Hand-over after the visit to the panel builder

They build DC distribution boards for solar strings and battery supplies and need a two-pole DC miniature circuit breaker: overload and short-circuit protection, plus isolation by hand. Volume is 200,000 a year. It is a middle-price product.

**Electrical**
- 600 V DC, 125 A, 10 kA, to IEC 60947-2. Hold 1.05 times rated current, trip at 1.3 times. Trip at once somewhere between 1,000 and 2,000 A.
- 6 kV impulse. Neither side of the supply is earthed.
- The source always connects at the top, plus on the left. Current does not reverse.
- At most 20 W lost at 125 A. Terminals may warm by 80 K.

**Use**
- One hand switches both poles. A fault in either pole must open both, even with the handle held up.
- The front must show whether the contacts are open.
- IP20, indoors. Replaced whole, with a screwdriver, never repaired.

**Fit**
- 35 mm rail, IEC 60715 TH35. Width 54 mm, with other devices tight against both sides.
- Front to DIN 43880: 45 mm high, from 44 to 60.5 mm in front of the rail, behind a cover with a 46 mm opening.
- Overall at most 100 mm high and 90 mm deep, handle included. Aim for 320 g, because boards travel with the breakers fitted.
- Copper cables of 25 to 50 mm², or their pin busbar, above and below, tightened to 3 N·m. Poles are 27 mm apart. Each pin enters 14 mm in front of the rail's face and 4.2 mm left of its pole's middle.

**Maker**
A low-voltage switchgear firm that moulds, stamps and assembles. Assembly is by hand at benches, with no robots. Moving side cores in moulds are dear, so each one needs a reason.

# The design

**What 600 V in 54 mm asks for**

- A DC arc goes out only when its voltage exceeds the supply's, so the breaker must build well over 600 V.
- Overload points are 1.05 × 125 = 131 A (hold) and 1.3 × 125 = 163 A (trip).
- The loss budget is 20 W / (2 × 125²) = 0.64 mΩ a pole.
- The open contacts must isolate. I set at least 8 mm of air between them.

**Decisions**

1. **Two like poles, each in its own 27 mm case.** One 54 mm case would need a middle wall, and the second mechanism would have to be loaded from the other side. With two cases, the mechanism goes into an open base from one side, and each tool serves both poles. The mechanism sits in the nose, the coil behind it, and the arc chamber next to the rail.

2. **Split the arc in both poles.** Thirteen steel plates, 0.6 mm thick at 1.6 mm pitch, leave fourteen 1 mm gaps. At 25 to 30 V each they make 350 to 420 V a pole, 700 to 840 V together. Doing it all in one pole needs 600 / 25 = 24 gaps, a stack of 24 × 1.6 = 38 mm. That leaves 6 mm for the 14.6 mm coil behind the 44 mm shoulder.

3. **Magnets drive the arc.** At 125 A a conductor's own field 10 mm away is only about 2.5 mT. Two 10 × 5 mm magnets flank each gap and should give some 70 mT (estimate). As the current never reverses, their direction can be fixed: north left in the plus pole, right in the minus pole, so both arcs go toward the rail into the plates. Fibre barriers cover the magnets. Gas leaves through a slotted fibre baffle and a vent in the bottom end, away from the operator.

4. **A trip-free linkage.** A handle joined directly to the contacts could be held closed on a fault. Instead a crank and wire link push on the middle of a catch. The catch's tip rests on a latch, so its other end turns the contact carrier. Take the latch away and the catch swings free, whatever the handle does. The handle turns 62°. The carrier's travel peaks with the handle near 50°, so the link is about 12° past dead centre when ON and holds itself there.

5. **Contacts with their own spring.** The open gap is 8.4 mm. The tips meet after 20.5° of carrier travel; the rest loads the contact spring. That is about 6.5 N·mm per degree × 24° / 18 mm = 9 N at the tips, after play on the spring's hub has taken some 9° of its 28° preload.

6. **Bimetal for overload, coil for short circuit.** Electronics would need a supply and cost more than a middle-price product bears. The bimetal, 36 × 9.5 × 1.2 mm, carries the current and pulls the head of an M2 screw in the latch. A quarter turn of the screw shifts the trip point by 0.1 mm. It needs about 1.6 mm of movement, against estimates of 1.2 mm at 131 A and 2.1 mm at 163 A. The coil has 1.75 turns; one more would need 5.2 mm, and the yoke has no such room. Its plunger starts against 0.39 N/mm × 9.5 mm = 3.7 N of spring, which rises to 5 N over the 3.4 mm stroke. The striker first knocks the latch, then pulls the contact arm open.

7. **A key between the latches.** A square plastic key passes through the side walls, so either latch turns the other. A tie across the handles serves the hand only; it could not pass on a trip while someone holds it.

8. **Copper sized between heat and mass.** Terminal plates are 27 mm², the arm 24, the coil 17.5 and the braids 16. The coil, 79 mm long, takes 0.08 mΩ of the budget when cold. More copper would run cooler but add to a mass that is already high.

9. **Cage terminals.** An 11 × 11 mm mouth takes 50 mm² rigid cable or the busbar pin. An M6 screw draws a steel cage forward and squeezes the conductor against the plate: 3 N·m / (0.2 × 6 mm) = 2.5 kN. The cage's steel laps over itself to give 4 mm of thread. It travels 10.5 mm.

10. **Case and rail foot.** The halves are PA6-GF30 V0 with 1.5 mm walls, so 3 mm of plastic parts the poles, but only 2 × 0.9 = 1.8 mm behind the magnets. Five tubular brass rivets close both cases, with their heads sunk below the flat sides. Sleeves on the bases insulate them. The foot has a fixed hook above and one sprung clip a pole below. Each clip presses the rail's edge with about 6 N and has 2.6 mm of travel to clear a 1.55 mm hold. Pulled singly, one clip would spring back while the other is drawn, so a strap pressed into both moves them together, by one screwdriver slot in its middle. On the rail the clips already stand 0.45 mm back, which leaves 2.6 − 0.45 = 2.15 mm of pull. At its end the two springs resist with 2 × 2.5 N/mm × 4.6 mm = 23 N, light work for a screwdriver.

11. **A two-colour window.** A green flag on the red carrier sits under a clear window when open; the red moves in as the contacts close. It shows the carrier, not the handle.

**Making**

- Case halves, levers, clip, strap, tie, clear parts, flag, key, solenoid tube and striker: injection moulding, with 0.5° draft on most walls of the case and levers. The cover has one side core, for the way to the set screw. The tie has three, for its pin holes and snap windows.
- Arm, plates, runners and yoke: progressive dies, which need bend radii and holes clear of bends. Bimetal and splitters: blanking.
- Cage: blanked, wrapped, tapped and case hardened.
- Terminal screw, core, plunger and catch pin: cold heading.
- Coil, link and springs: formed from wire.
- Barriers, baffle, coil washers and seals: steel-rule dies. The fibre cheeks that hold the splitter plates: pierced and blanked in one stroke.
- Rivets: cut from brass tube, flanged in place.
- Contact tips: pressed and sintered silver tin oxide.
- Bought: dowels, grooved pins, set screws, magnets and braids.

**Assembly**

1. Braze tips, runners, bimetal, braids and coil into the current path. Slide the filled solenoid tube through yoke and coil and stake its core. Put the arm on the striker, form the striker's head, braze the arm to its braid and pin it to the levers. Fit cages and terminal screws, and stake the plate stack.
2. Into the base lay magnet, barrier, plate stack, baffle, fixed contact, latch and its spring, current path and pivot pins.
3. Add handle, link, opening and handle springs, then rail clip and spring. The springs are hooked in plain sight.
4. Close with the cover, which brings its own magnet, barrier and window.
5. Join the poles over the key and rivet. Press the strap into both rail clips. Fit tie, pins, side seals and clear channel.
6. Set each M2 screw under test current through the bottom end, lacquer it and seal the hole.

**Check against the brief**

| Target | Verdict |
|---|---|
| Width 54 mm, flat sides | Met: 2 × 27 = 54 mm, rivet heads and seals sunk |
| Height 100 mm | Met as drawn: 87 mm, 89.5 with clips pulled; to be checked again with the larger plate stack |
| Depth 90 mm | Met: 78.6 mm, handle upright in mid-swing |
| Mass 320 g | Missed: 354 g, and more splitter plates will add to it. Less copper would run hotter, so I ask the buyer: is a heavier breaker acceptable if fitted boards pass a transport test? |
| Rail, front, busbar position | Front and busbar met: 45 mm nose, mouths on the given centres; only the handles and their guards stand in front of 60.5 mm. Rail not shown: the widest, 35 + 0.3 mm, fills the 35.3 mm recess, which must grow by the moulding tolerance |
| Cables, 3 N·m | Mouth met for rigid cable: 11 mm against the 10 mm gauge B9 of IEC 60947-1. Missed for 50 mm² flexible cable, whose gauge is 12 mm: the cage and the case's 11 mm mouth must be larger, unless the buyer rules such cable out. Clamping to be tested |
| 600 V, 10 kA | Missed by one pole alone, at an estimated 350 to 420 V; both poles in series to be tested, 700 V or more estimated |
| 131 A hold, 163 A trip | To be tested |
| Instant trip 1,000 to 2,000 A | To be tested; 1,200 to 1,600 A estimated |
| 20 W, 80 K | To be tested; 18 W and 60 K estimated |
| 6 kV, IP20 | To be tested |
| Isolation by hand, IEC 60947-2 endurance | 8.4 mm gap drawn, against the 8 mm I set; impulse across it, welded tips and endurance to be tested |
| Both poles open, handle held | Provided by linkage and key; to be tested |
| One-hand switching, contact indication | Provided by tied handles and carrier flag; handle force to be tested, and up to 0.3 mm of green may stay at the window's edge when closed, so the window must lose that much at its lower edge |
| Replaced with a screwdriver | Met: terminal screws and the clips' slotted strap take one, and the strap's 2.15 mm of pull clears the 1.55 mm hold of both clips at once |
| Middle price | Not costed; parts, tools and bench time to be priced at 200,000 a year |

**Weak spots, the first three still open**

- The contacts close at the speed of the hand. A slow close on a fault may weld the tips, so it must be tried at 10 kA; if they weld, the mechanism needs a snap close.
- A fault that runs through one pole alone meets only 350 to 420 V of arc voltage. This one can't stay: with neither side earthed, two earth faults can put all 600 V across that pole, and its arc would burn on. Before release, plate stack and coil must be laid out afresh, at a cost in size and mass, so that each pole breaks 600 V by itself on test. The model doesn't have this new layout yet.
- The catch may land with only about 0.7 mm of hold on the latch, so ledge and journals are greased. Tolerances and wear are still to be summed; if they use up the hold, the ledge must be longer.
- The 16 mm² braids run at 7.8 A/mm².
- A cage screwed home with no cable leaves about 4 mm open behind it.
- The rail clips spring back when let go, so one hand holds the screwdriver while the other swings the breaker off.

design.py (build123d, millimetres) builds the pieces and their assembly, and ends with product, the parts list, where each made piece names the folder of its shop programs. Its other words: bodies: what moves as one, the first standing still; joins: how the copies of a body hold; joints: a tree, each at 0 in the pose drawn; stops: copies that meet at the end of a range; loops: pins that close a linkage; couples: gears, screws, belts and cables; followers: pushed along until they touch; springs: their two ends; order: each copy with the way it comes from, and how far; show: about six seconds of the product at work; stands: false if it is held, hung or bolted down; mounted: what a wall, door or bench holds; slings: cloth or cord fast to two bodies; yearly: how many are made in a year; spec: the ratings, loads, sizes and flows of such a product; tools: tool points with their payload. Part 1 of 2:

FILE: design.py
"""Two-pole DC miniature circuit breaker, 125 A, 600 V, switched off."""
from math import acos, atan2, copysign, degrees

from build123d import *


# A pole is drawn on its side: x up the panel, y out from the rail's face, z to the right of its middle.
POLE, WALL, RIB, DRAFT, PLAY, TIGHT = 27, 1.5, 1.2, 0.5, 0.15, 0.02
SIDE = POLE / 2
FLOOR = SIDE - WALL
END, BACK, SHOULDER, FACE, NOSE = 40, -5.5, 44, 60.5, 22.5  # DIN 43880 nose, 45 high
KNEE, END_SLOPE = 26, 3.5  # in front of the knee the end faces lean in
RAIL, RAIL_SLOT, HOOK = 17.65, 1.3, 15.9  # foot for an IEC 60715 TH35 rail
RIVETS = [Vector(-19.3, 57), Vector(19.3, 57), Vector(-36.9, -0.9), Vector(36.9, -0.9), Vector(17.8, 6.6)]
RIVET_D, RIVET_HOLE, RIVET_WALL, RIVET_HEAD, RIVET_SINK, RIVET_BOSS, SLEEVE_R, SLEEVE = 2.4, 2.65, 0.4, 3.8, 1.2, 3.2, 2.3, 10.5
WINDOW_X, WINDOW_W, WINDOW_Z = 3.7, 2.1, 5.5
SEAL_D, SEAL_T, SEAL_SINK = 8.5, 0.2, 0.3

# Terminals
TERM_X, TERM_Z, ACCESS_D, RECESS = 29.2, -4.2, 6.5, 1
SCREW_D, SCREW_L, RUN_OUT, HEAD_D, HEAD_H, CROSS_DEPTH, SLOT_W, SLOT_DEPTH = 6, 16.2, 1, 8.5, 2.6, 2, 1.25, 1.4
BAR_T, BAR_R, BAR_Y, TONGUE_W, TONGUE_END = 2.5, 2, 20.75, 10.8, 36.5  # copper plates
BAR_BACK, BAR_FRONT = BAR_Y - BAR_T / 2, BAR_Y + BAR_T / 2
TONGUE_Z = (TERM_Z - TONGUE_W / 2, TERM_Z + TONGUE_W / 2)
MOUTH_W, MOUTH_H = 11, 11  # for a pin busbar or 50 mm2, gauges A9 and B9 of IEC 60947-1
CAGE_T, CAGE_R, CAGE_L, CAGE_X, CAGE_TRAVEL, APRON_W, APRON_L = 2, 1, 9.4, 6.55, 10.5, 9, 5.1
CAGE_Y, PLIES = BAR_FRONT + 0.55, (1, 3.05)
CAGE_BACK = BAR_BACK - MOUTH_H - CAGE_T / 2 - CAGE_Y
CAGE_PATH = [(4.7, PLIES[0]), (-CAGE_X, PLIES[0]), (-CAGE_X, CAGE_BACK), (CAGE_X, CAGE_BACK), (CAGE_X, PLIES[1]), (-5.5, PLIES[1])]

# Handles; the lever's sizes are measured from its pivot
HANDLE_AT, LEVER_OFF, SWING = Vector(-9.3, 56.2), 22, 62
DRUM_R, DRUM_Z, GUARD_R, GUARD_Z = 7.3, (-5.3, 6.8), 8.6, (9.7, 11.7)
LEVER_ROOT, LEVER_TIP, PADDLE_W = (2.6, 6.7), (1.7, 11), 18.6
TIE_L, TIE_W, TIE_LIP, TIE_BACK, TIE_FRONT, SOCKET, BEAD, BEAD_W = 51, 6, 5, 11, 14.7, 13.4, 12.2, 7
TIE_PIN_AT, TIE_PIN_D, TIE_PIN_L = Vector(0, 11.8), 1.5, 10
CHANNEL_L, CHANNEL_T, CHANNEL_INSIDE, CHANNEL_BACK = 33, 1.1, (-TIE_LIP - 0.03, TIE_W / 2 + 0.03), 11.8
CHANNEL_HOOKS, CHANNEL_HOOK_W, HOOK_FACE, HOOK_WINDOW = (-5.6, 5.6), 4.2, 13, 1.5

# Mechanism
PIN_D, PIN_L, PIN_Z, ARM_PIN_L, CATCH_PIN_L = 2, 24, -12.6, 12, 9
RUNNING = 0.06  # play a side in the short eyes
CARRIER_AT, CARRIER_HUB, CARRIER_Z = Vector(13.1, 52), 2.5, (-4.3, -1.3)
CATCH_AT, CATCH_EYE, CATCH_TIP = Vector(3.05, 50.75), Vector(-8.15, -0.45), Vector(-16.3, -8.8)
CATCH_Z, CATCH_T = -9.1, 3  # crank, catch and ledge lie in one plane, beside the coil
CATCH_LEFT, CATCH_RIGHT = CATCH_Z - CATCH_T / 2, CATCH_Z + CATCH_T / 2
LATCH_AT, LATCH_SWING, LEDGE_R, LEDGE_ANGLE, LEDGE_ENDS, TAIL_X, KEY = Vector(-16.3, 49.3), 11.8, 9.2, 24, (-1.4, 0.6), 2.5, 2.4
CRANK_R, CRANK_ANGLE, LINK_D, LINK_R, LINK_Z, LINK_LEG = 5.4, -5.5, 1.8, 2.4, -5.2, 6.4
HANDLE_PEG, CARRIER_PEG, LATCH_PEG = Vector(-5.2, -0.7), Vector(-4.2, 5), Vector(0.2, -5.5)
PEG_R, PEG_Z, CARRIER_PEG_R, EYE_R, JOURNAL_R = 0.8, (3, 6), 1.5, 2.4, 2.4
HANDLE_HUB_Z, CARRIER_HUB_Z, LATCH_HUB_Z = (-10.7, 8.1), (-9.5, 9.4), (-10.7, 5.5)
FLAG_Y, FLAG_W, FLAG_TENON = 58.6, 2.4, (0.7, -4.4, -1.4)
ARM_T, ARM_R, ARM_W, ARM_OFF, ARM_BACK, EAR_R, EAR_Z, TAIL_W = 2, 1.6, 12, -20.5, 5.5, 3.6, 5.5, 5.4
ARM_PATH = [(ARM_BACK + ARM_T / 2, y) for y in (8, -21.5)]
ARM_TAB, ARM_SLOT, ARM_SLOT_W, EAR_CORNER, EAR_HOLE = (-13.4, -5.6), (-9.6, -7.5), 2.6, 3, 2.1
TIP_L, TIP_W, TIP_T, TIP_Y, FIXED_TIP_Y = 5, 8, 1.4, -18, 27

# Releases
COIL_X, COIL_Y, COIL_R, COIL_W, COIL_T, COIL_PITCH, COIL_TURNS, COIL_LEGS = -7.6, 36, 5.55, 5, 3.5, 5.2, 1.75, (11.7, 6)
YOKE_X, YOKE_L, YOKE_T, YOKE_R, YOKE_W, SHIELD_D, SHIELD_T = -11.9, 17.7, 1.2, 0.8, 11.5, 14, 0.5
YOKE_PATH = [(0.6, 6), (0.6, -8.5), (YOKE_L - 0.6, -8.5), (YOKE_L - 0.6, 6)]
TUBE_D, TUBE_L, CORE_D, CORE_L, SPIGOT_D, STROKE = 7.4, 18.7, 5.7, 4.7, 4, 3.4
PLUNGER_D, PLUNGER_L, PLUNGER_BORE, PLUNGER_DEPTH = 5.2, 9.6, 3.5, 8.1
STRIKER_D, STRIKER_L, STRIKER_COLLAR, HAMMER_D, HAMMER_L, HAMMER_HEAD = 1.5, 17.6, 1, 2.2, 16, (4.4, 1.1)
YOKE_HOLES = (SPIGOT_D + 0.1, TUBE_D + 0.1)
BRAID_T, BRAID_W, BRAID_EDGE = 4.4, 5, 11.7
BIMETAL_AT, BIMETAL_T, BIMETAL_W, BIMETAL_L, BIMETAL_BEND = Vector(-20.1, 5.3, 6.75), 1.2, 9.5, 36, 4.7
SET_AT, SET_D, SET_L = Vector(-20.3, 39, 2.8), 2, 8

# Arc chamber
CHUTE_AT, CHUTE_L, CHUTE_W, CHEEK_H = Vector(-6.5, 13.8), 15, 20.6, 21.6
SPLITTERS, SPLITTER_T, SPLITTER_PITCH, TABS, TAB_W, TAB_HEAD = 13, 0.6, 1.6, (-4.8, 1.6), 2, (2.8, 0.55)
RUNNER_T, LOWER_R, LOWER_W, UPPER_R, UPPER_W, UPPER_NECK, UPPER_NOSE = 1, 3, 12.6, 1, 19, (-17.8, -3.5), 2.3
MAGNET_AT, MAGNET_D, MAGNET_T = Vector(12.2, 21.5), 10, 5
FIBRE_T, FIBRE_HOLE, BARRIER_Z, BARRIER_PEGS, BAFFLE_X = 1, 3, 7.5, [Vector(6, 8.5), Vector(6.5, 15.8)], -16.4
CLIP_L, CLIP_W, CLIP_TRAVEL, CLIP_SEAT = 31, 10, 2.6, -33.5
CLIP_SLOT = (2 - CLIP_L, 4.5 - CLIP_L, -3.2, 3.2)


def turned(centre, x, y, angle):
    return centre + Vector(x, y).rotate(Axis.Z, angle)


def bearing(v):
    return degrees(atan2(v.Y, v.X))


def leg_angle(post, reach, way):
    """Where a spring's leg leaves its coil to bear on a post."""
    return bearing(post) - way * degrees(acos(reach / post.length))


CRANK_AT = turned(HANDLE_AT, CRANK_R, 0, CRANK_ANGLE)
LINK = CATCH_AT + CATCH_EYE - CRANK_AT
LEDGE = turned(Vector(), LEDGE_ENDS[1], -LEDGE_R, LEDGE_ANGLE)
ARM_AT = turned(CARRIER_AT, CARRIER_HUB - ARM_BACK, -7, ARM_OFF)
LINE_FACE, LINE_TOP = CARRIER_AT.X + CARRIER_HUB + ARM_T + 2 * TIP_T, FIXED_TIP_Y + 3
LINE_X, LOAD_X, RUNNER_X = LINE_FACE + BAR_T / 2, BIMETAL_AT.X - BAR_T / 2, LINE_FACE - RUNNER_T / 2
LINE_PATH = [(TONGUE_END, BAR_Y), (LINE_X, BAR_Y), (LINE_X, LINE_TOP)]
LOAD_PATH = [(-TONGUE_END, BAR_Y), (LOAD_X, BAR_Y), (LOAD_X, BIMETAL_AT.Y)]
LINE_FOOT, LOAD_FOOT = (5.7, LOWER_W / 2), (5.5, BIMETAL_AT.Z + BIMETAL_W / 2)  # length and right edge of each plate's wide end
LOWER_PATH, LOWER_FORK = [(-12, 2.45), (7, 2.45), (RUNNER_X, 18), (RUNNER_X, LINE_TOP)], (TIP_W + 0.2, 5.6)
UPPER_PATH = [(4.8, 25.2), (BIMETAL_AT.X + RUNNER_T / 2, 25.2), (BIMETAL_AT.X + RUNNER_T / 2, 12)]

# Torsion springs: wire, coil radius, first leg's angle, last leg's angle, legs, preload in degrees (the play on the hub takes part of it)
CONTACT_SPRING = (1.3, 3.6, leg_angle(CARRIER_AT - ARM_AT, 4.25 + CARRIER_HUB, 1), ARM_OFF + 9.5 - 3 * 360, (5.5, 8), 28)
OPENING_SPRING = (0.9, 3.1, 39, leg_angle(CARRIER_PEG, 3.45 + CARRIER_PEG_R, 1) + 3 * 360, (7.5, 6), 28)
HANDLE_SPRING = (0.6, 2.8, leg_angle(HANDLE_PEG, 3.1 + PEG_R, -1),
                 leg_angle(RIVETS[0] - HANDLE_AT, 3 + SLEEVE_R, 1) + 5 * 360, (4.4, 10.2), 38)
LATCH_SPRING = (0.4, 3.3, 170, leg_angle(LATCH_PEG, 3.5 + PEG_R, -1) - 3 * 360, (5.1, 5.5), 45)
# Compression springs: wire, outside, active coils, free length, fitted length
PLUNGER_SPRING = (0.35, 3.3, 13, 20, STROKE + PLUNGER_DEPTH - STRIKER_COLLAR)  # with the latch it sets the trip, about 1,200 to 1,600 A
CLIP_SPRING = (0.5, 3, 14, 14.3, 12.3)

CUT = Mode.SUBTRACT
BOTTOM = (Align.CENTER, Align.CENTER, Align.MIN)


def poly(*points, r=0):
    with BuildSketch() as sketch:
        with BuildLine():
            Polyline(*points, close=True)
        make_face()
        if r:
            fillet(sketch.vertices(), r)
    return sketch.sketch


def rect(x0, x1, y0, y1, r=0):
    return poly((x0, y0), (x1, y0), (x1, y1), (x0, y1), r=r)


def mirrored(*points):
    return [*points, *[(-x, y) for x, y in reversed(points)]]


def disc(r, *centres):
    with BuildSketch() as sketch, Locations(*centres or [(0, 0)]):
        Circle(r)
    return sketch.sketch


def band(path, t, r):
    """The edge view of a strip that is bent along a path, with inner radius r."""
    with BuildSketch() as sketch:
        with BuildLine():
            middle = FilletPolyline(*path, radius=r + t / 2)
        across = (middle % 0).rotate(Axis.Z, 90) * t / 2
        with BuildLine(mode=Mode.PRIVATE):
            edge = Line(middle @ 0 - across, middle @ 0 + across)
        sweep(edge, middle)
    return sketch.sketch


def prism(sketch, z0, z1, mode=Mode.ADD):
    extrude(sketch.moved(Pos(0, 0, z0)), z1 - z0, dir=(0, 0, 1), mode=mode)


def slab(sketch, z0, *ends, mode=Mode.ADD, angle=DRAFT):
    """A moulded prism: full size at z0, drafted toward each of its ends."""
    for z1 in ends:
        for face in sketch.faces():
            with BuildPart() as p:
                prism(face, z0, z1)
                draft(p.faces().filter_by(Plane.XY, reverse=True), Plane.XY.offset(z0), copysign(angle, z1 - z0))
            add(p.part, mode=mode)


def hub_bore(ends):
    """A long running bore, drafted from both ends to its middle."""
    for z in ends:
        slab(disc(PIN_D / 2 + PLAY), z, sum(ends) / 2, mode=CUT)


def revolved(*profile, plane=Plane.XZ):
    with BuildPart() as p:
        revolve(plane * poly(*profile), Axis((0, 0, 0), plane.y_dir))
    return p.part


# ---------------------------------------------------------------- case
OUTLINE = [(-RAIL, BACK), (-RAIL, 0), (RAIL, 0), (RAIL, -RAIL_SLOT), (HOOK, -RAIL_SLOT), (HOOK, -2.3), (18, BACK),
           *mirrored((END, BACK), (END, KNEE), (39, 42.6), (38, SHOULDER), (NOSE, SHOULDER), (NOSE, 58.5), (21.7, FACE))]
ROOM = mirrored((END - WALL, WALL), (END - WALL, KNEE), (37.5, 41.8), (NOSE - WALL, 41.8), (NOSE - WALL, FACE - WALL))
# Ribs: x0, x1, y0, y1, then the z that each reaches in the base and in the cover
SEAM = (1, TERM_Z)
BESIDE_CABLE, SEAT_BACK, SEAT_FRONT = (TERM_Z - 4.7, TERM_Z + 4.7), BAR_BACK - 0.05, BAR_FRONT + 0.05
TERMINAL_RIBS = [(23, 24.3, 23.5, 42.5, *SEAM), (22.7, 24.3, 6, 18, *SEAM), (22.7, 34.5, 5.2, 6.35, *SEAM),  # cage pocket
                 (34.1, 39, 5.2, 6.35, *BESIDE_CABLE), (34.1, 35.3, 6, 8.4, *BESIDE_CABLE), (34.1, 38.8, 29, 30.2, *BESIDE_CABLE),
                 (28.6, 29.8, 6, 36, None, 3.6),  # cage guides
                 (34.1, 39, SEAT_FRONT, SEAT_FRONT + RIB, *BESIDE_CABLE), (34.1, 39, SEAT_BACK - RIB, SEAT_BACK, *BESIDE_CABLE),
                 (23, 24.3, 17, 24, TONGUE_Z[0] - 0.1, TONGUE_Z[1] + 0.1),  # plate seats
                 (25.3, 26.4, 40.85, 42.5, *SEAM), (32, 33.1, 40.85, 42.5, *SEAM)]  # keep the screw's head from a finger's reach
INNER_RIBS = [(-17.7, -16.5, 1, 24.65, -9, 9), (-15.3, -14.1, 1, 24.6, -9, 9),  # baffle slot
              (-14.5, 1.5, 1, 2.95, -9.8, 9.8), (-12, -1, 24.65, 26, -9.8, 9.8),  # ledges for the cheeks
              (1.1, 2.3, 1, 24.6, -BARRIER_Z, BARRIER_Z), (22.7, 23.9, 1, 6, *SEAM),  # chute pocket, end of the arc chamber
              (-17.7, 5, 25.72, 26.88, *SEAM),  # parts the yoke from the upper runner, so that it is not live
              (-13.2, -12, 26, 31.5, -4.5, 4.5), (-9.8, 3.7, 28.15, 29.3, -4.5, 4.5), (-10.6, -9.4, 28.9, 30.1, -4.5, 4.5),  # yoke seat
              *[(x, x + RIB, 26.3, 28.7, -YOKE_W / 2 - 0.1, YOKE_W / 2 + 0.1) for x in (-9.8, 2.5)],  # hold the yoke by its edges
              (22.7, 24.3, 17, SEAT_BACK, *SEAM), (-24.3, -23, SEAT_FRONT, 24, *SEAM),  # close the pockets round the plates' bends
              (19.1, 20.35, 22, 31.3, -BARRIER_Z, None), (19.1, 23.5, LINE_TOP + 0.1, 31.3, -BARRIER_Z, None),  # line plate's seat
              (LATCH_AT.X + TAIL_X, -12.6, 30.5, 35, -4.5, None), (3, 6, FLAG_Y - 0.05, 59.5, CARRIER_Z[1], None),  # stops of latch and carrier
              (-4.7, -3.5, 37, 49.6, None, 7.6)]  # parts the braids
# Tall lips of the base lap the seam, over the rail and the clip's spring and in the nose, where they seat the springs
LAPS, LAP_Z = [(RIVETS[2].X, 27, 0.8, 2), (20.5, 21.7, 39, 54), (-21.7, -20.5, 43, 53.5)], 11


def terminal_step(end):
    """Round each terminal the seam steps aside to the screw's axis; under the nose it stays there, away from the bimetal."""
    front = [(60, 47), (22.7, 47), (22.7, 30), (21, 30)] if end > 0 else [(60, 70), (12, 70), (12, 53), (20.3, 53)]
    return poly(*[(end * x, y) for x, y in ((front[-1][0], 4.6), (60, 4.6), *front)])


def base_side():
    """The room on the base's side of the seam."""
    with BuildPart() as p:
        prism(rect(-55, 55, -20, 80), -30, 0)
        slab(poly(*mirrored((NOSE - WALL / 2, 43), (NOSE - WALL / 2, 57.5), (20.6, FACE - WALL / 2))), 0, SEAM[0], angle=3)  # lip
        for end in (-1, 1):
            slab(terminal_step(end), SEAM[0], TERM_Z, mode=CUT, angle=3)
    return p.part


def window_section(half, top):
    return poly(*mirrored((half, -1.7), (half + 0.4, -1), (half, -0.4), (half, top)))


def case_body(s):
    """The outside of a case half; s is -1 for the base and 1 for the cover."""
    rim = SEAM[s > 0]
    with BuildPart() as p:
        slab(poly(*OUTLINE, r=0.3), rim, s * SIDE)
        slab(disc(GUARD_R, HANDLE_AT), rim, s * GUARD_Z[1])
        slab(disc(RIVET_HEAD / 2 + 0.2, *RIVETS), s * SIDE, s * (SIDE - RIVET_SINK), mode=CUT)
        slab(disc(RIVET_HOLE / 2, *RIVETS), s * SIDE, SLEEVE + 0.3 if s > 0 else TERM_Z, mode=CUT)
        slab(disc(SEAL_D / 2 + 0.3, LATCH_AT), s * SIDE, s * (SIDE - SEAL_SINK), mode=CUT)
        if s > 0:
            slab(Pos(WINDOW_X, FACE) * window_section(WINDOW_W / 2, 0.2), SIDE, WINDOW_Z, mode=CUT)
    return p.part


def driver_way():
    """From the lower end face to the set screw, which is set in the finished breaker."""
    return Pos(BIMETAL_AT.X, SET_AT.Y + 0.5, SET_AT.Z) * Rot(0, -90, 0) * revolved((0, 0), (2.7, 0), (3, 30), (0, 30))


def case_half(s):
    rim, floor = SEAM[s > 0], s * FLOOR
    ribs = INNER_RIBS + [(end * x0, end * x1, *rest) for end in (-1, 1) for x0, x1, *rest in TERMINAL_RIBS]
    on, off = [[turned(HANDLE_AT, side * x, y, angle) for x, y in ((LEVER_ROOT[0] + 0.04, LEVER_ROOT[1]), (2.4, 7.85), (4.2, 11))]
               for side, angle in ((1, LEVER_OFF - SWING), (-1, LEVER_OFF))]
    lock = HANDLE_AT + (0.9, DRUM_R - 0.1)
    with BuildSketch() as inside:
        add(poly(*ROOM))
        add([rect(end * (RAIL + WALL), end * (0.05 - CLIP_SEAT), BACK + WALL, 0) for end in (-1, 1)])
        add(disc(RIVET_BOSS, *RIVETS[s > 0:]), mode=CUT)  # the first sleeve stays bare for the handle spring
    with BuildSketch() as lever_way:
        add(poly(HANDLE_AT, *on, HANDLE_AT + (0, 12), *off[::-1]))
        add(disc(DRUM_R, HANDLE_AT), mode=CUT)
    with BuildPart() as p:
        add(case_body(s))
        slab(inside.sketch, rim, floor, mode=CUT)
        slab(lever_way.sketch, rim, s * GUARD_Z[0], mode=CUT)  # its ends stop the lever
        slab(disc(DRUM_R - WALL, HANDLE_AT), rim, s * (GUARD_Z[1] - WALL), mode=CUT)
        prism(disc(0.6, lock), rim, s * SIDE, CUT)  # groove and hole for the pins of a lock-out clip
        slab(disc(DRUM_R + 0.25, HANDLE_AT), rim, DRUM_Z[s > 0] + s * PLAY, mode=CUT)
        for *sides, in_base, in_cover in ribs:
            if top := (in_base, in_cover)[s > 0]:
                slab(rect(*sides), floor, top)
        for pivot, hub, r in ((HANDLE_AT, HANDLE_HUB_Z, 2.2), (CARRIER_AT, CARRIER_HUB_Z, 2.3), (LATCH_AT, LATCH_HUB_Z, 3.5)):
            slab(disc(r, pivot), floor, hub[s > 0] + s * PLAY)  # bosses of the pins and the latch
        prism(disc(PIN_D / 2 + (RUNNING if s > 0 else 0.02), HANDLE_AT, CARRIER_AT), PIN_Z, FLOOR, CUT)
        slab(disc(JOURNAL_R + 0.12, LATCH_AT), LATCH_HUB_Z[s > 0], s * SIDE, mode=CUT)
        slab(disc(MAGNET_D / 2 + 2.2, MAGNET_AT), floor, s * BARRIER_Z)  # magnet seat
        slab(disc(MAGNET_D / 2 + 0.1, MAGNET_AT), s * BARRIER_Z, s * (BARRIER_Z + MAGNET_T + 0.1), mode=CUT)
        slab(disc(FIBRE_HOLE / 2 + 0.07, *BARRIER_PEGS), floor, s * (BARRIER_Z - FIBRE_T))
        for end in (-1, 1):
            with BuildPart(mode=CUT) as recess:
                slab(rect(end * 24.5, end * 34.4, SHOULDER - RECESS, SHOULDER + 1), TERM_Z, TERM_Z + s * 6.2)
                fillet(recess.edges().group_by(Axis.Z)[-(s > 0)].filter_by(Axis.Y), 1)
            slab(rect(end * 33, end * END, SHOULDER - RECESS, SHOULDER + 1), TERM_Z, TERM_Z + s * 3.5, mode=CUT)
            with Locations((end * TERM_X, SHOULDER - 1, TERM_Z)):
                Cylinder(ACCESS_D / 2, 5, rotation=(90, 0, 0), mode=CUT)
            funnel = [(end * x, BAR_BACK - MOUTH_H / 2 + y) for y, x in mirrored((MOUTH_H / 2, 37), (MOUTH_H / 2, END - 1), (MOUTH_H / 2 + 1.4, END + 1))]
            slab(poly(*funnel), TERM_Z, TERM_Z + s * (MOUTH_W / 2 + 0.1), mode=CUT)
        slab(rect(-END - 1, -38, WALL + 0.1, 5.1), rim, s * 11.5, mode=CUT)  # exhaust vent
        slab(poly((-END - 1, -6), (-17, -6), (-17, -0.1), (-20, -0.1), (-20, -3.15), (-END - 1, -3.15)),
             0, s * (CLIP_W / 2 + PLAY), mode=CUT)  # the clip's way
        add(base_side(), mode=CUT if s > 0 else Mode.INTERSECT)
        if s < 0:
            slab(disc(SLEEVE_R, *RIVETS), TERM_Z, SLEEVE)  # sleeves set the cover and insulate the rivets
            slab(disc(RIVET_HOLE / 2 + 0.05, *RIVETS), SLEEVE, TERM_Z, mode=CUT)
            for lap in LAPS:
                slab(rect(*lap), floor, LAP_Z)
        else:
            slab(disc(RIVET_BOSS, RIVETS[0]), floor, HANDLE_HUB_Z[1] - PLAY)  # keeps the handle spring away from the rivet
            slab(disc(RIVET_HOLE / 2, RIVETS[0]), SIDE, SLEEVE + 0.3, mode=CUT)
            slab(disc(SLEEVE_R + 0.08, *RIVETS), TERM_Z, SLEEVE + 0.3, mode=CUT)
            for lap in LAPS:
                slab(rect(*lap), TERM_Z, LAP_Z + 0.3, mode=CUT)
            slab(Pos(RIVETS[2]) * rect(-1.9, 1.9, -3, 0), 0, CLIP_W / 2 + PLAY, mode=CUT)  # this socket opens on the clip's way
            slab(Pos(RIVETS[2]) * rect(0, 2.5, 2, 4), TERM_Z, LAP_Z + 0.3, mode=CUT)  # and on the tall lip
            slab(rect(-6.3, -4.4, 48.4, 51.3), floor, LINK_Z + LINK_D / 2 + PLAY)  # keeps the link in its eyes
            add(driver_way(), mode=CUT)
    return p.part


def make_base():
    return case_half(-1)


def make_cover():
    return case_half(1)


def make_window():
    with BuildPart() as p:
        slab(window_section(WINDOW_W / 2 + 0.04, -0.1), -0.5, WINDOW_Z - SIDE)  # it wedges in its groove
    return p.part


def make_seal():  # over the latch's outer bearings and the ways to the set screws
    with BuildPart() as p:
        Cylinder(SEAL_D / 2, SEAL_T, align=BOTTOM)
    return p.part


def make_rivet():
    r, grip = RIVET_D / 2, POLE - RIVET_SINK
    half = [(r, grip), (RIVET_HEAD / 2, grip), (RIVET_HEAD / 2, grip + RIVET_WALL), (r - RIVET_WALL, grip + RIVET_WALL)]
    return revolved(*half, *[(x, -z) for x, z in reversed(half)])


def make_rail_clip():
    stop, rear = HOOK - RAIL - WALL - 0.1, HOOK + CLIP_SEAT + CLIP_TRAVEL
    seat = HOOK + CLIP_SEAT + CLIP_SPRING[4]
    with BuildPart() as p:
        with BuildSketch(Plane.XZ):
            add(poly((0.4, -RAIL_SLOT), (0.4, -2), (-2.4, BACK), (-CLIP_L, BACK), (-CLIP_L, -3.3), (seat, -3.3), (seat, -0.3),
                     (-1.15, -0.3), (-1.15, -RAIL_SLOT)))  # its shoulder presses on the rail's edge
        extrude(amount=CLIP_W / 2, both=True)
        prism(rect(rear, stop, -7, 7), BACK + WALL + PLAY, -2.6)  # wings
        prism(rect(rear, stop, -3.2, 3.2), -2.6, -PLAY)
        prism(rect(rear, seat, -1.7, 1.7), -3.3, 0, CUT)  # spring tray
        prism(rect(*CLIP_SLOT, r=0.8), BACK, 0, CUT)  # takes the strap's lug
    return p.part


def make_clip_strap():
    """It ties the rail clips of both poles, so that one pull clears them together."""
    x0, x1, y0, y1 = CLIP_SLOT
    with BuildPart() as p:
        slab(rect(-CLIP_L, 6 - CLIP_L, -SIDE - CLIP_W / 2, SIDE + CLIP_W / 2, r=0.8), -3.3, -1.3)
        for y in (-SIDE, SIDE):  # lugs
            prism(rect(x0 - TIGHT, x1 + TIGHT, y + y0 - TIGHT, y + y1 + TIGHT, r=0.8), BACK + 0.2, -3.3)
        prism(rect(*CLIP_SLOT, r=0.8), BACK, 0, CUT)  # screwdriver slot
    return p.part


# ---------------------------------------------------------------- handles
def make_handle():
    left, right = DRUM_Z
    lever, pin = mirrored(LEVER_ROOT, LEVER_TIP, (LEVER_TIP[0], SOCKET)), turned(Vector(), CRANK_R, 0, CRANK_ANGLE - LEVER_OFF)
    with BuildSketch() as drum:
        Circle(DRUM_R)
        add(poly((10, -0.3), (0, -0.3), (0, 0), (-10, 0), (-10, -10), (10, -10)), mode=CUT)  # clears latch and link
    with BuildSketch() as crank:
        add(poly((0, -0.7), (pin.X, -0.7), pin + (-0.7, -1.7), (-1, -2.2)))
        add(disc(1.9, pin))
    with BuildSketch() as paddle:
        add(poly(*lever))
        add(rect(-3, 3, 0, 8.3), mode=CUT)
    with BuildSketch() as pocket:
        with BuildLine(mode=Mode.PRIVATE):
            arc = CenterArc((0, 0), 4.2, 35, 100)
        SlotArc(arc, 3)
    with BuildPart() as p:
        slab(drum.sketch, 0, left, right)
        slab(disc(2.6), CATCH_RIGHT, HANDLE_HUB_Z[0], right)
        slab(crank.sketch, CATCH_RIGHT, CATCH_LEFT)
        slab(poly(*lever), 0, left + 0.6, right - 0.6)
        slab(paddle.sketch, 0, -PADDLE_W / 2, PADDLE_W / 2)
        slab(disc(DRUM_R - WALL), right, 3, mode=CUT)  # room, arbor and peg of the spring
        slab(disc(2.2), 3, HANDLE_HUB_Z[1])
        slab(disc(PEG_R, HANDLE_PEG.rotate(Axis.Z, -LEVER_OFF)), *PEG_Z)
        slab(pocket.sketch, 3, left + 1.8, mode=CUT)  # coring
        for s in (-1, 1):
            prism(disc((TIE_PIN_D - TIGHT) / 2, TIE_PIN_AT), s * PADDLE_W / 2, s * 1.2, CUT)  # the grooved pin grips by its ridges
        hub_bore(HANDLE_HUB_Z)
        prism(disc(LINK_D / 2 + RUNNING, pin), -SIDE, SIDE, CUT)
    return p.part


def make_tie():
    top, socket = TIE_W / 2, LEVER_TIP[0] + 0.05
    half = [(top, TIE_L / 2), (-top, TIE_L / 2), (-top, 19.8), (-TIE_LIP, 15.6)]
    with BuildPart() as p:
        slab(poly(*half, *[(x, -y) for x, y in reversed(half)], r=1), TIE_BACK, TIE_FRONT)
        fillet(p.edges().group_by(Axis.Z)[-1], 0.4)
        for end in (-1, 1):  # lugs and holes for the pins that hold it on the levers
            slab(rect(-1.7, 1.7, end * (SIDE + PADDLE_W / 2 + 0.2), end * (TIE_L / 2 - 0.1)), TIE_BACK, TIE_BACK - 0.9)
            with Locations((0, end * TIE_L / 2, TIE_PIN_AT.Y)):
                Cylinder(TIE_PIN_D / 2 + TIGHT, 8, rotation=(90, 0, 0), mode=CUT)
        for y, width in ((-SIDE, PADDLE_W + 0.2), (0, 5), (SIDE, PADDLE_W + 0.2)):
            slab(rect(-socket, socket, y - width / 2, y + width / 2), TIE_BACK, SOCKET, mode=CUT)
        for y in (-SIDE, SIDE):  # room for each lever's gate scar, and a window for the channel's bead
            prism(disc(1.6, (0, y)), SOCKET, SOCKET + 0.4, CUT)
            prism(rect(0, top, y - BEAD_W / 2, y + BEAD_W / 2), BEAD, SOCKET, CUT)
        for y in CHANNEL_HOOKS:
            prism(rect(-TIE_LIP, -top, y - CHANNEL_HOOK_W / 2 - 0.1, y + CHANNEL_HOOK_W / 2 + 0.1), TIE_BACK, HOOK_FACE, CUT)
    return p.part


def make_channel():
    (bottom, top), front = CHANNEL_INSIDE, TIE_FRONT + CHANNEL_T
    ridge = [(1, front), (0.4, front + 1.1), (-0.8, front + 1.1), (-1.4, front)]
    with BuildPart() as p:
        with BuildSketch(Plane.XZ) as section:
            add(poly((top, BEAD), (top + CHANNEL_T, BEAD), (top + 1, front), *ridge, (bottom - 1, front),
                     (bottom - CHANNEL_T, CHANNEL_BACK), (bottom, CHANNEL_BACK), (bottom, TIE_FRONT), (top, TIE_FRONT)))
            fillet(section.vertices().filter_by_position(Axis.Y, front - 0.1, front + 2), 0.5)
        extrude(amount=CHANNEL_L / 2, both=True)
        for y in CHANNEL_HOOKS:  # hooks behind the tie's lip, each under its window
            with BuildSketch(Plane.XZ.offset(y)):
                add(poly((bottom, CHANNEL_BACK), (bottom + 0.5, HOOK_FACE - 0.4), (bottom + 0.5, HOOK_FACE), (bottom, HOOK_FACE)))
            extrude(amount=CHANNEL_HOOK_W / 2, both=True)
            prism(rect(bottom, bottom + HOOK_WINDOW, y - CHANNEL_HOOK_W / 2, y + CHANNEL_HOOK_W / 2), TIE_FRONT, front, CUT)
        with BuildSketch(Plane.XZ.offset(-SIDE), Plane.XZ.offset(SIDE)):  # beads in the tie's windows
            add(poly((top, BEAD), (top - 0.22, BEAD + 0.6), (top, SOCKET - 0.1)))
        extrude(amount=2.5, both=True)
    return p.part


# ---------------------------------------------------------------- mechanism
def make_link():
    with BuildPart() as p:
        with BuildLine(Plane.XZ):
            FilletPolyline((0, -LINK_LEG), (0, 0), (LINK.length, 0), (LINK.length, -LINK_LEG), radius=LINK_R)
        with BuildSketch(Plane.XY.offset(-LINK_LEG)):
            Circle(LINK_D / 2)
        sweep()
    return p.part


def make_catch():
    """The link pushes on its middle; while the latch holds its tip, its other end drives the carrier."""
    with BuildSketch() as outline:
        add(poly(CATCH_TIP, CATCH_TIP + (5, 3.8), (0.7, -2.25), (0, 2.35), CATCH_EYE + (-1.2, 1.6), CATCH_TIP + (-0.2, 1.6)))
        Circle(EYE_R)
        add(disc(2.2, CATCH_EYE))
    with BuildPart() as p:
        slab(outline.sketch, 0, -CATCH_T / 2, CATCH_T / 2)
        prism(disc(PIN_D / 2 + RUNNING), -SIDE, SIDE, CUT)
        prism(disc(LINK_D / 2 + RUNNING, CATCH_EYE), -SIDE, SIDE, CUT)
    return p.part


CATCH_PIN = [(0, -1), (1.8, -1), (1.8, 0), (PIN_D / 2, 0), (PIN_D / 2, CATCH_PIN_L - 0.3), (0.8, CATCH_PIN_L), (0, CATCH_PIN_L)]


def make_catch_pin():
    return revolved(*CATCH_PIN)


def make_carrier():
    left, right = CARRIER_Z
    catch, arm, flag = CATCH_AT - CARRIER_AT, ARM_AT - CARRIER_AT, Vector(WINDOW_X, FLAG_Y) - CARRIER_AT
    with BuildSketch() as outline:
        add(poly((1.9, 1.4), flag + (6.7, 0), flag + (-2, 0), catch + (-2.1, 0.6), catch + (-1.5, -1.6), arm + (-1.5, -1.5), arm + (2, -0.9)))
        add(disc(EYE_R, catch))
        add(disc(2.7, arm))
    with BuildPart() as p:
        slab(outline.sketch, left, right)
        slab(disc(CARRIER_HUB), left, *CARRIER_HUB_Z)  # the arm's tail stops on this hub
        slab(disc(2.3, catch), left, CATCH_RIGHT + PLAY)
        slab(disc(2.6, arm), right, -left)
        slab(disc(CARRIER_PEG_R, CARRIER_PEG), right, FLOOR - 0.4)
        slab(Pos(flag) * rect(FLAG_W / 2 + PLAY, 5, -1.4, -0.15), right, FLOOR - 0.4)  # shows red in the window when on
        prism(Pos(flag) * rect(-FLAG_TENON[0], *FLAG_TENON), left, right, CUT)
        hub_bore(CARRIER_HUB_Z)
        prism(disc((PIN_D - TIGHT) / 2, catch, arm), -SIDE, SIDE, CUT)  # the catch's pin is knurled, the arm's grooved
    return p.part


def make_flag():
    half, back, front = FLAG_TENON
    with BuildPart() as p:
        slab(rect(-FLAG_W / 2, FLAG_W / 2, -RIB, 0), 0, FLOOR - 0.3 - CARRIER_Z[1])
        slab(rect(-half - TIGHT, half + TIGHT, back - TIGHT, -RIB / 2), 0, 7.5)
        prism(rect(-half - TIGHT, half + TIGHT, back - TIGHT, front + TIGHT), -2.4, 0)
    return p.part


def latch_moulding():
    """Its ledge bears the catch; the bimetal pulls its set screw and the striker pushes its tail. Ledge and journals are greased."""
    heel, screw = turned(Vector(), LEDGE_ENDS[0], -LEDGE_R, LEDGE_ANGLE), SET_AT - LATCH_AT
    spine = poly((-2.2, -1.5), (-0.2, -8.3), (-0.1, -12.3), (0.9, -15.5), (TAIL_X, -15.5), (TAIL_X, -9.5), heel, (0.8, -2))
    boss = poly((-0.1, -8.4), (2, -8.4), heel, (3.6, -8.8), (3.6, -11.8), (TAIL_X - 0.1, -12.3), (0, -12.3))
    toe = poly(heel, LEDGE, LEDGE + (0.15, -0.4), (7, -10.7), (7.3, -12.9), (2, -12), (2, -9.5))
    with BuildPart() as p:
        slab(spine, CATCH_RIGHT, CATCH_LEFT, 3)
        slab(boss, CATCH_RIGHT, screw.Z + 2.2)
        slab(toe, CATCH_RIGHT, CATCH_LEFT - 0.4, CATCH_RIGHT + 0.2)  # the falling catch wedges it on, which frees the other pole too
        slab(disc(PEG_R, LATCH_PEG), *PEG_Z)
        slab(disc(JOURNAL_R + 0.5), CATCH_RIGHT, *LATCH_HUB_Z)
        for s in (-1, 1):
            slab(disc(JOURNAL_R), LATCH_HUB_Z[s > 0], s * (SIDE - 0.7))
            slab(rect(-KEY / 2, KEY / 2, -KEY / 2, KEY / 2), s * SIDE, s * (SIDE - 4.2), mode=CUT)
            slab(disc(1.1), s * SIDE, s * 0.75, mode=CUT)
    return p.part


def make_latch():
    with BuildPart() as p:
        add(latch_moulding())
        with Locations(SET_AT - LATCH_AT):
            Cylinder(SET_D / 2, 20, rotation=(0, 90, 0), mode=CUT)
    return p.part


def make_coupler():
    """A square key through the side walls, by which either latch turns the other."""
    half = KEY / 2 + TIGHT
    with BuildPart() as p:
        slab(rect(-half, half, -half, half), 0, -4, 4)
        chamfer(p.edges().group_by(Axis.Z)[0] + p.edges().group_by(Axis.Z)[-1], 0.3)
        with Locations((0, 0, -2.5), (0, 0, 2.5)), PolarLocations(4, 4):  # flutes leave crush ribs, against backlash
            Cylinder(3, 4, mode=CUT)
    return p.part


def helix_with_legs(section, r, pitch, angle, legs):
    """A coil about z that starts on the x axis; a negative angle winds it left-handed."""
    way, rise = copysign(1, angle), pitch * abs(angle) / 360
    first = Plane.XZ * Pos(r, 0) * section
    with BuildPart() as p:
        with BuildLine():
            Helix(pitch, rise, r, lefthand=way < 0)
        sweep(first.face(), is_frenet=True)
        extrude(first, legs[0], dir=(0, -way, 0))
        extrude(Location((0, 0, rise), angle) * first, legs[1], dir=turned(Vector(), 0, way, angle))
    return p.part


def torsion_spring(wire, r, start, end, legs, _preload):
    return helix_with_legs(disc(wire / 2), r, wire + 0.1, end - start, legs)


def spring_tips(wire, r, start, end, legs, _preload):
    way, rise = copysign(1, end - start), (wire + 0.1) * abs(end - start) / 360
    return Vector(r, -way * legs[0]), turned(Vector(0, 0, rise), r, way * legs[1], end - start)


def coil_spring(wire, outer, _coils, _free, fitted):
    with BuildPart() as p:
        Cylinder(outer / 2, fitted, align=BOTTOM)
        Hole(outer / 2 - wire)
    return p.part


def make_contact_spring():
    return torsion_spring(*CONTACT_SPRING)


def make_opening_spring():
    return torsion_spring(*OPENING_SPRING)


def make_handle_spring():
    return torsion_spring(*HANDLE_SPRING)


def make_latch_spring():
    return torsion_spring(*LATCH_SPRING)


def make_plunger_spring():
    return coil_spring(*PLUNGER_SPRING)


def make_clip_spring():
    return coil_spring(*CLIP_SPRING)


# ---------------------------------------------------------------- current path
CROSS = [turned(Vector(), x, y, 90 * k) for k in range(4)  # cross recess with straight walls
         for x, y in ((2.6, -0.65), (2.6, 0.65), (1.3, 0.75), (1.8, 1.6), (1.6, 1.8), (0.75, 1.3))]
SCREW_HEAD = [(HEAD_D / 2, 0), (HEAD_D / 2, HEAD_H - 1), (HEAD_D / 2 - 1.2, HEAD_H),
              (1.45, HEAD_H), (1.45, 0.3), (1.1, -0.4), (0, -0.8)]  # the cone takes the point of a PZ2 bit


def make_terminal_screw():
    r = SCREW_D / 2
    with BuildPart() as p:
        add(revolved((0, -SCREW_L), (r - 0.6, -SCREW_L), (r, 0.6 - SCREW_L), (r, 0), *SCREW_HEAD))
        prism(poly(*CROSS), HEAD_H - CROSS_DEPTH, HEAD_H, CUT)
        prism(rect(-HEAD_D, HEAD_D, -SLOT_W / 2, SLOT_W / 2), HEAD_H - SLOT_DEPTH, HEAD_H, CUT)
    return p.part


THREAD_L = PLIES[1] + CAGE_T / 2
APRON_AT = CAGE_L / 2 + CAGE_R + CAGE_T / 2
APRON_PATH = [(0, CAGE_BACK), (APRON_AT, CAGE_BACK), (APRON_AT, CAGE_BACK - APRON_L)]


def make_cage():  # the thread runs through both laps; the apron bars the mouth behind the rising floor
    with BuildPart() as p:
        prism(band(CAGE_PATH, CAGE_T, CAGE_R), -CAGE_L / 2, CAGE_L / 2)
        with BuildSketch(Plane.ZY):
            add(band(APRON_PATH, CAGE_T, CAGE_R))
        extrude(amount=APRON_W / 2, both=True)
        Cylinder(SCREW_D / 2, 2 * THREAD_L, rotation=(90, 0, 0), mode=CUT)
    return p.part


def terminal_plate(path, foot, edge):
    knee, end = Vector(path[1]), Vector(path[2])
    with BuildPart() as p:
        prism(band(path, BAR_T, BAR_R), *TONGUE_Z)
        prism(Location(end, (0, 0, bearing(knee - end))) * rect(0, foot, -BAR_T / 2, BAR_T / 2), TONGUE_Z[1], edge)
    return p.part


def make_line_plate():
    return terminal_plate(LINE_PATH, *LINE_FOOT)


def make_load_plate():
    return terminal_plate(LOAD_PATH, *LOAD_FOOT)


EAR_PATH = [(-EAR_R, -EAR_Z), (ARM_PATH[0][0], -EAR_Z), (ARM_PATH[0][0], EAR_Z), (-EAR_R, EAR_Z)]


def make_contact_arm():
    with BuildPart() as p:
        prism(rect(ARM_BACK, ARM_BACK + ARM_T, ARM_PATH[1][1], ARM_PATH[0][1]), -ARM_W / 2, ARM_W / 2)
        for s in (-1, 1):
            prism(rect(0, 10, ARM_TAB[1], 12), s * TAIL_W / 2, s * SIDE, CUT)
        prism(rect(ARM_BACK, ARM_BACK + ARM_T, *ARM_TAB), 0, BRAID_EDGE)  # tab for the braid
        with BuildSketch(Plane.XZ):
            add(band(EAR_PATH, ARM_T, ARM_R))
        extrude(amount=EAR_R, both=True)
        fillet(p.edges().filter_by(Axis.Z).group_by(Axis.X)[0], EAR_CORNER)
        prism(disc(EAR_HOLE / 2), -SIDE, SIDE, CUT)
        with BuildSketch(Plane.YZ), Locations((sum(ARM_SLOT) / 2, 0)):  # for the striker
            SlotCenterToCenter(ARM_SLOT[1] - ARM_SLOT[0], ARM_SLOT_W)
        extrude(amount=10, mode=CUT)
    return p.part


def make_contact_tip():  # backed with fine silver
    with BuildPart() as p:
        prism(rect(-TIP_W / 2, TIP_W / 2, -TIP_L / 2, TIP_L / 2, r=0.8), 0, TIP_T)
        chamfer(p.edges().group_by(Axis.Z)[-1], 0.3)
    return p.part


def make_coil():
    section = rect(-COIL_T / 2, COIL_T / 2, -COIL_W / 2, COIL_W / 2)
    return helix_with_legs(section, COIL_R, COIL_PITCH, -360 * COIL_TURNS, COIL_LEGS)


def braid(path, thick, wide, r):  # the room that the woven strands fill
    with BuildPart() as p:
        prism(band(path, thick, r), -wide, 0)
    return p.part


def make_arm_braid():
    top, end = [turned(ARM_AT, ARM_BACK - BRAID_W / 2, y, ARM_OFF) for y in (3, ARM_TAB[0])]
    return braid([(2, COIL_Y + 1.5), (0.3, top.Y), top, end], BRAID_W, BRAID_T, 1.8)


def make_bimetal_braid():
    x, y = BIMETAL_AT.X + BIMETAL_T + BRAID_T / 2, COIL_Y + COIL_R + (COIL_T + BRAID_T) / 2
    return braid([(COIL_X + COIL_W / 2, y), (-12.3, y), (x, 34.5), (x, 29.5)], BRAID_T, BRAID_W, 0.8)


# ---------------------------------------------------------------- releases
FORK = [(BIMETAL_AT.Z - SET_AT.Z + x, BIMETAL_L + y) for x, y in mirrored((3, -4.5), (3, 0), (1.2, 0), (1.2, -3.8))]
BIMETAL = [(BIMETAL_W / 2, 0), (BIMETAL_W / 2, 26), *FORK, (-BIMETAL_W / 2, 28.7), (-BIMETAL_W / 2, 0)]
CORE_BODY = [(SPIGOT_D / 2, 0), (CORE_D / 2, 0), (CORE_D / 2, CORE_L - 0.4), (CORE_D / 2 - 0.3, CORE_L), (0.9, CORE_L)]
PLUNGER = [(HAMMER_D / 2 + 0.1, PLUNGER_DEPTH), (PLUNGER_BORE / 2, PLUNGER_DEPTH), (PLUNGER_BORE / 2, 0), (PLUNGER_D / 2, 0),
           (PLUNGER_D / 2, PLUNGER_L - 0.3), (PLUNGER_D / 2 - 0.3, PLUNGER_L), (HAMMER_D / 2 + 0.1, PLUNGER_L)]
STRIKER = [(0, -STRIKER_L), (STRIKER_D / 2 - 0.3, -STRIKER_L), (STRIKER_D / 2, 0.3 - STRIKER_L), (STRIKER_D / 2, 0),
           (1.65, 0), (1.65, STRIKER_COLLAR), (HAMMER_D / 2, STRIKER_COLLAR)]


def make_bimetal():
    """The current runs up it from foot to braid. Its fork pulls on the head of the latch's set screw."""
    with BuildPart() as p:
        prism(poly(*BIMETAL, r=0.6), 0, BIMETAL_T)
    return p.part


def make_coil_shield():
    with BuildPart() as p:
        Cylinder(SHIELD_D / 2, SHIELD_T, align=BOTTOM)
        Hole(YOKE_HOLES[1] / 2)
    return p.part


def make_yoke():
    with BuildPart() as p:
        prism(band(YOKE_PATH, YOKE_T, YOKE_R), -YOKE_W / 2, YOKE_W / 2)
        for x, d in zip((0, YOKE_L), YOKE_HOLES):
            with Locations((x, 0)):
                Cylinder(d / 2, 4, rotation=(0, 90, 0), mode=CUT)
    return p.part


def make_tube():
    with BuildPart() as p:
        slab(disc(TUBE_D / 2), 0, TUBE_L)
        slab(disc(CORE_D / 2), 0, TUBE_L - 1, mode=CUT)
        Hole(HAMMER_D / 2 + 0.2)
    return p.part


def make_core():
    return revolved((0.9, -YOKE_T - 0.5), (2.5, -YOKE_T - 0.5), (2.5, -YOKE_T), (SPIGOT_D / 2, -YOKE_T), *CORE_BODY)


def make_plunger():
    return revolved(*PLUNGER)


def make_striker():
    """Its point frees the latch; then its head, hot formed behind the contact arm, knocks the contacts open."""
    across, high = HAMMER_HEAD
    head = [(HAMMER_D / 2, HAMMER_L), (across / 2, HAMMER_L), (across / 2, HAMMER_L + high), (0, HAMMER_L + high)]
    return revolved(*STRIKER, *head, plane=Plane.YX)


# ---------------------------------------------------------------- arc chamber
SPLITTER_YS = [(k - (SPLITTERS - 1) / 2) * SPLITTER_PITCH for k in range(SPLITTERS)]
CHEEK = mirrored((CHUTE_L / 2, -CHEEK_H / 2), (CHUTE_L / 2, CHEEK_H / 2))
CHEEK_SLOT, CHEEK_SLOTS = (TAB_W + 0.1, SPLITTER_T + 0.1), [(x * (-1) ** k, y) for k, y in enumerate(SPLITTER_YS) for x in TABS]


def splitter_outline(*tab):
    """A notched plate with two tabs on each edge; tab is half the outline of one."""
    x, y = CHUTE_L / 2, CHUTE_W / 2
    edge = [(-x, y), *[(middle - half, y + out) for middle in TABS for half, out in mirrored((TAB_W / 2, 0), *tab)], (x, y)]
    return [*edge, (x, 6.5), (0.5, 1.6), (0.5, 0.2), (x, -6.5), *[(-u, -v) for u, v in edge]]


def make_splitter():  # its tabs are staked over the cheeks
    wide, high = TAB_HEAD
    with BuildPart() as p:
        prism(poly(*splitter_outline((TAB_W / 2, FIBRE_T), (wide / 2, FIBRE_T), (wide / 2, FIBRE_T + high))), -SPLITTER_T / 2, SPLITTER_T / 2)
    return p.part


def make_cheek():
    with BuildPart() as p:
        with BuildSketch():
            add(poly(*CHEEK, r=0.5))
            with Locations(CHEEK_SLOTS):
                Rectangle(*CHEEK_SLOT, mode=CUT)
        extrude(amount=FIBRE_T)
    return p.part


def make_lower_runner():
    wide, deep = LOWER_FORK
    with BuildPart() as p:
        prism(band(LOWER_PATH, RUNNER_T, LOWER_R), -LOWER_W / 2, LOWER_W / 2)
        prism(rect(0, END, LINE_TOP - deep, FACE), -wide / 2, wide / 2, CUT)  # its fork lies round the fixed tip
    return p.part


def make_upper_runner():
    with BuildPart() as p:
        prism(band(UPPER_PATH, RUNNER_T, UPPER_R), -UPPER_W / 2, UPPER_W / 2)
        prism(rect(-END, UPPER_NECK[0], 0, FACE), UPPER_NECK[1], SIDE, CUT)  # passes the bimetal
        for s in (-1, 1):  # the edges of both runners keep the barriers over the magnets
            prism(rect(UPPER_NOSE, END, 0, FACE), s * LOWER_W / 2, s * SIDE, CUT)
    return p.part


BARRIER = [(1.3, 2), (7.3, 2), (20.3, 17.8), (20.3, 30.3), (5.1, 30.3), (5.1, 25.3), (2.6, 25.3), (1.3, 22)]
BAFFLE, BAFFLE_SLOT_L, BAFFLE_SLOT_W = mirrored((11.8, -11.8), (11.8, 10.8)), 9.2, 3.7
BAFFLE_SLOTS = [(x, 1.3) for x in (-6.8, 0, 6.8)]  # off centre, for 8 mm of air between lower runner and bimetal


def make_barrier():
    with BuildPart() as p:
        prism(poly(*BARRIER, r=1), 0, FIBRE_T)
        with Locations(BARRIER_PEGS):
            Hole(FIBRE_HOLE / 2)
    return p.part


def make_baffle():
    with BuildPart() as p:
        with BuildSketch():
            add(poly(*BAFFLE, r=1))
            with Locations(BAFFLE_SLOTS):
                SlotCenterToCenter(BAFFLE_SLOT_L, BAFFLE_SLOT_W, rotation=90, mode=CUT)
        extrude(amount=FIBRE_T)
    return p.part


# ---------------------------------------------------------------- bought parts
def rod(d, length):
    with BuildPart() as p:
        Cylinder(d / 2, length, align=BOTTOM)
        chamfer(p.edges().filter_by(GeomType.CIRCLE), 0.2)
    return p.part


def make_set_screw():
    r = SET_D / 2
    return revolved((0, -SET_L), (r - 0.25, -SET_L), (r, 0.25 - SET_L), (r, 0), (2, 0), (2, 0.7), (1.75, 1.25), (1.2, 1.6), (0, 1.6))


# ---------------------------------------------------------------- places
POLES = [Plane((x, 0, HOOK + CLIP_L), x_dir=(0, 0, 1), z_dir=(1, 0, 0)).location for x in (-SIDE, SIDE)]
MIDDLE = POLES[0] * Pos(0, 0, SIDE)
Z_OUT, Z_UP, Z_DOWN = Rot(-90, 0, 0), Rot(0, 90, 0), Rot(0, -90, 0)
SIDES = [Rot(0, 180, 0), Rot(0, 0, 0)]


def at(point, z=0, angle=0):
    return Location((point.X, point.Y, z), angle)


def both(piece, *places):
    return [pole * place * piece for pole in POLES for place in places or [Pos()]]

LEVER = at(HANDLE_AT, 0, LEVER_OFF)
ARM = at(ARM_AT, 0, ARM_OFF)
SOLENOID = Pos(YOKE_X + YOKE_T, COIL_Y) * Z_UP
STRIP = Pos(BIMETAL_AT) * Z_UP
TERMINALS = [Pos(x, 0, TERM_Z) for x in (TERM_X, -TERM_X)]
SEALS = [*[MIDDLE * at(LATCH_AT) * side * Pos(0, 0, POLE - SEAL_SINK) for side in SIDES],
         *[pole * at(Vector(0.05 - END, KNEE), SET_AT.Z, -END_SLOPE) * Pos(0, 12.3) * Rot(0, DRAFT, 0) * Z_DOWN for pole in POLES]]
SPRING_PLACES = {"Contact": at(ARM_AT, -0.6, CONTACT_SPRING[2]), "Opening": at(CARRIER_AT, 7.4, OPENING_SPRING[2]),
                 "Handle": at(HANDLE_AT, 3.5, HANDLE_SPRING[2]), "Latch": at(LATCH_AT, 3.4, LATCH_SPRING[2]),
                 "Plunger": SOLENOID * Pos(0, 0, CORE_L), "Clip": Pos(CLIP_SEAT, -1.7) * Z_UP}

if __name__ == "__main__":
    rivet = make_rivet()
    assembly = Compound(children=[
        *both(make_base()),  # Base
        *both(make_cover()),  # Cover
        *both(make_window(), Pos(WINDOW_X, FACE, SIDE)),  # Window
        *[place * make_seal() for place in SEALS],  # Seal
        *[MIDDLE * at(point) * rivet for point in RIVETS],  # Rivet
        *both(make_rail_clip(), Pos(-HOOK, 0) * Z_OUT),  # Rail clip
        *both(make_clip_spring(), SPRING_PLACES["Clip"]),  # Clip spring
        MIDDLE * Pos(-HOOK, 0) * Z_OUT * make_clip_strap(),  # Clip strap-1
        *both(make_handle(), LEVER),  # Handle
        MIDDLE * LEVER * Z_OUT * make_tie(),  # Tie-1
        *[MIDDLE * LEVER * at(TIE_PIN_AT) * side * Pos(0, 0, TIE_L / 2 - TIE_PIN_L - 0.2) * rod(TIE_PIN_D, TIE_PIN_L) for side in SIDES],  # Tie pin
        MIDDLE * LEVER * Z_OUT * make_channel(),  # Channel-1
        *both(make_handle_spring(), SPRING_PLACES["Handle"]),  # Handle spring
        *both(rod(PIN_D, PIN_L), at(HANDLE_AT, PIN_Z), at(CARRIER_AT, PIN_Z)),  # Pivot pin
        *both(make_link(), at(CRANK_AT, LINK_Z, bearing(LINK))),  # Link
        *both(make_catch(), at(CATCH_AT, CATCH_Z)),  # Catch
        *both(make_catch_pin(), at(CATCH_AT, CATCH_LEFT - 0.1)),  # Catch pin
        *both(make_carrier(), at(CARRIER_AT)),  # Carrier
        *both(make_flag(), Pos(WINDOW_X, FLAG_Y, CARRIER_Z[1])),  # Flag
        *both(make_opening_spring(), SPRING_PLACES["Opening"]),  # Opening spring
        *both(make_latch(), at(LATCH_AT)),  # Latch
        *both(make_latch_spring(), SPRING_PLACES["Latch"]),  # Latch spring
        MIDDLE * at(LATCH_AT) * make_coupler(),  # Coupler-1
        *both(make_contact_arm(), ARM),  # Contact arm
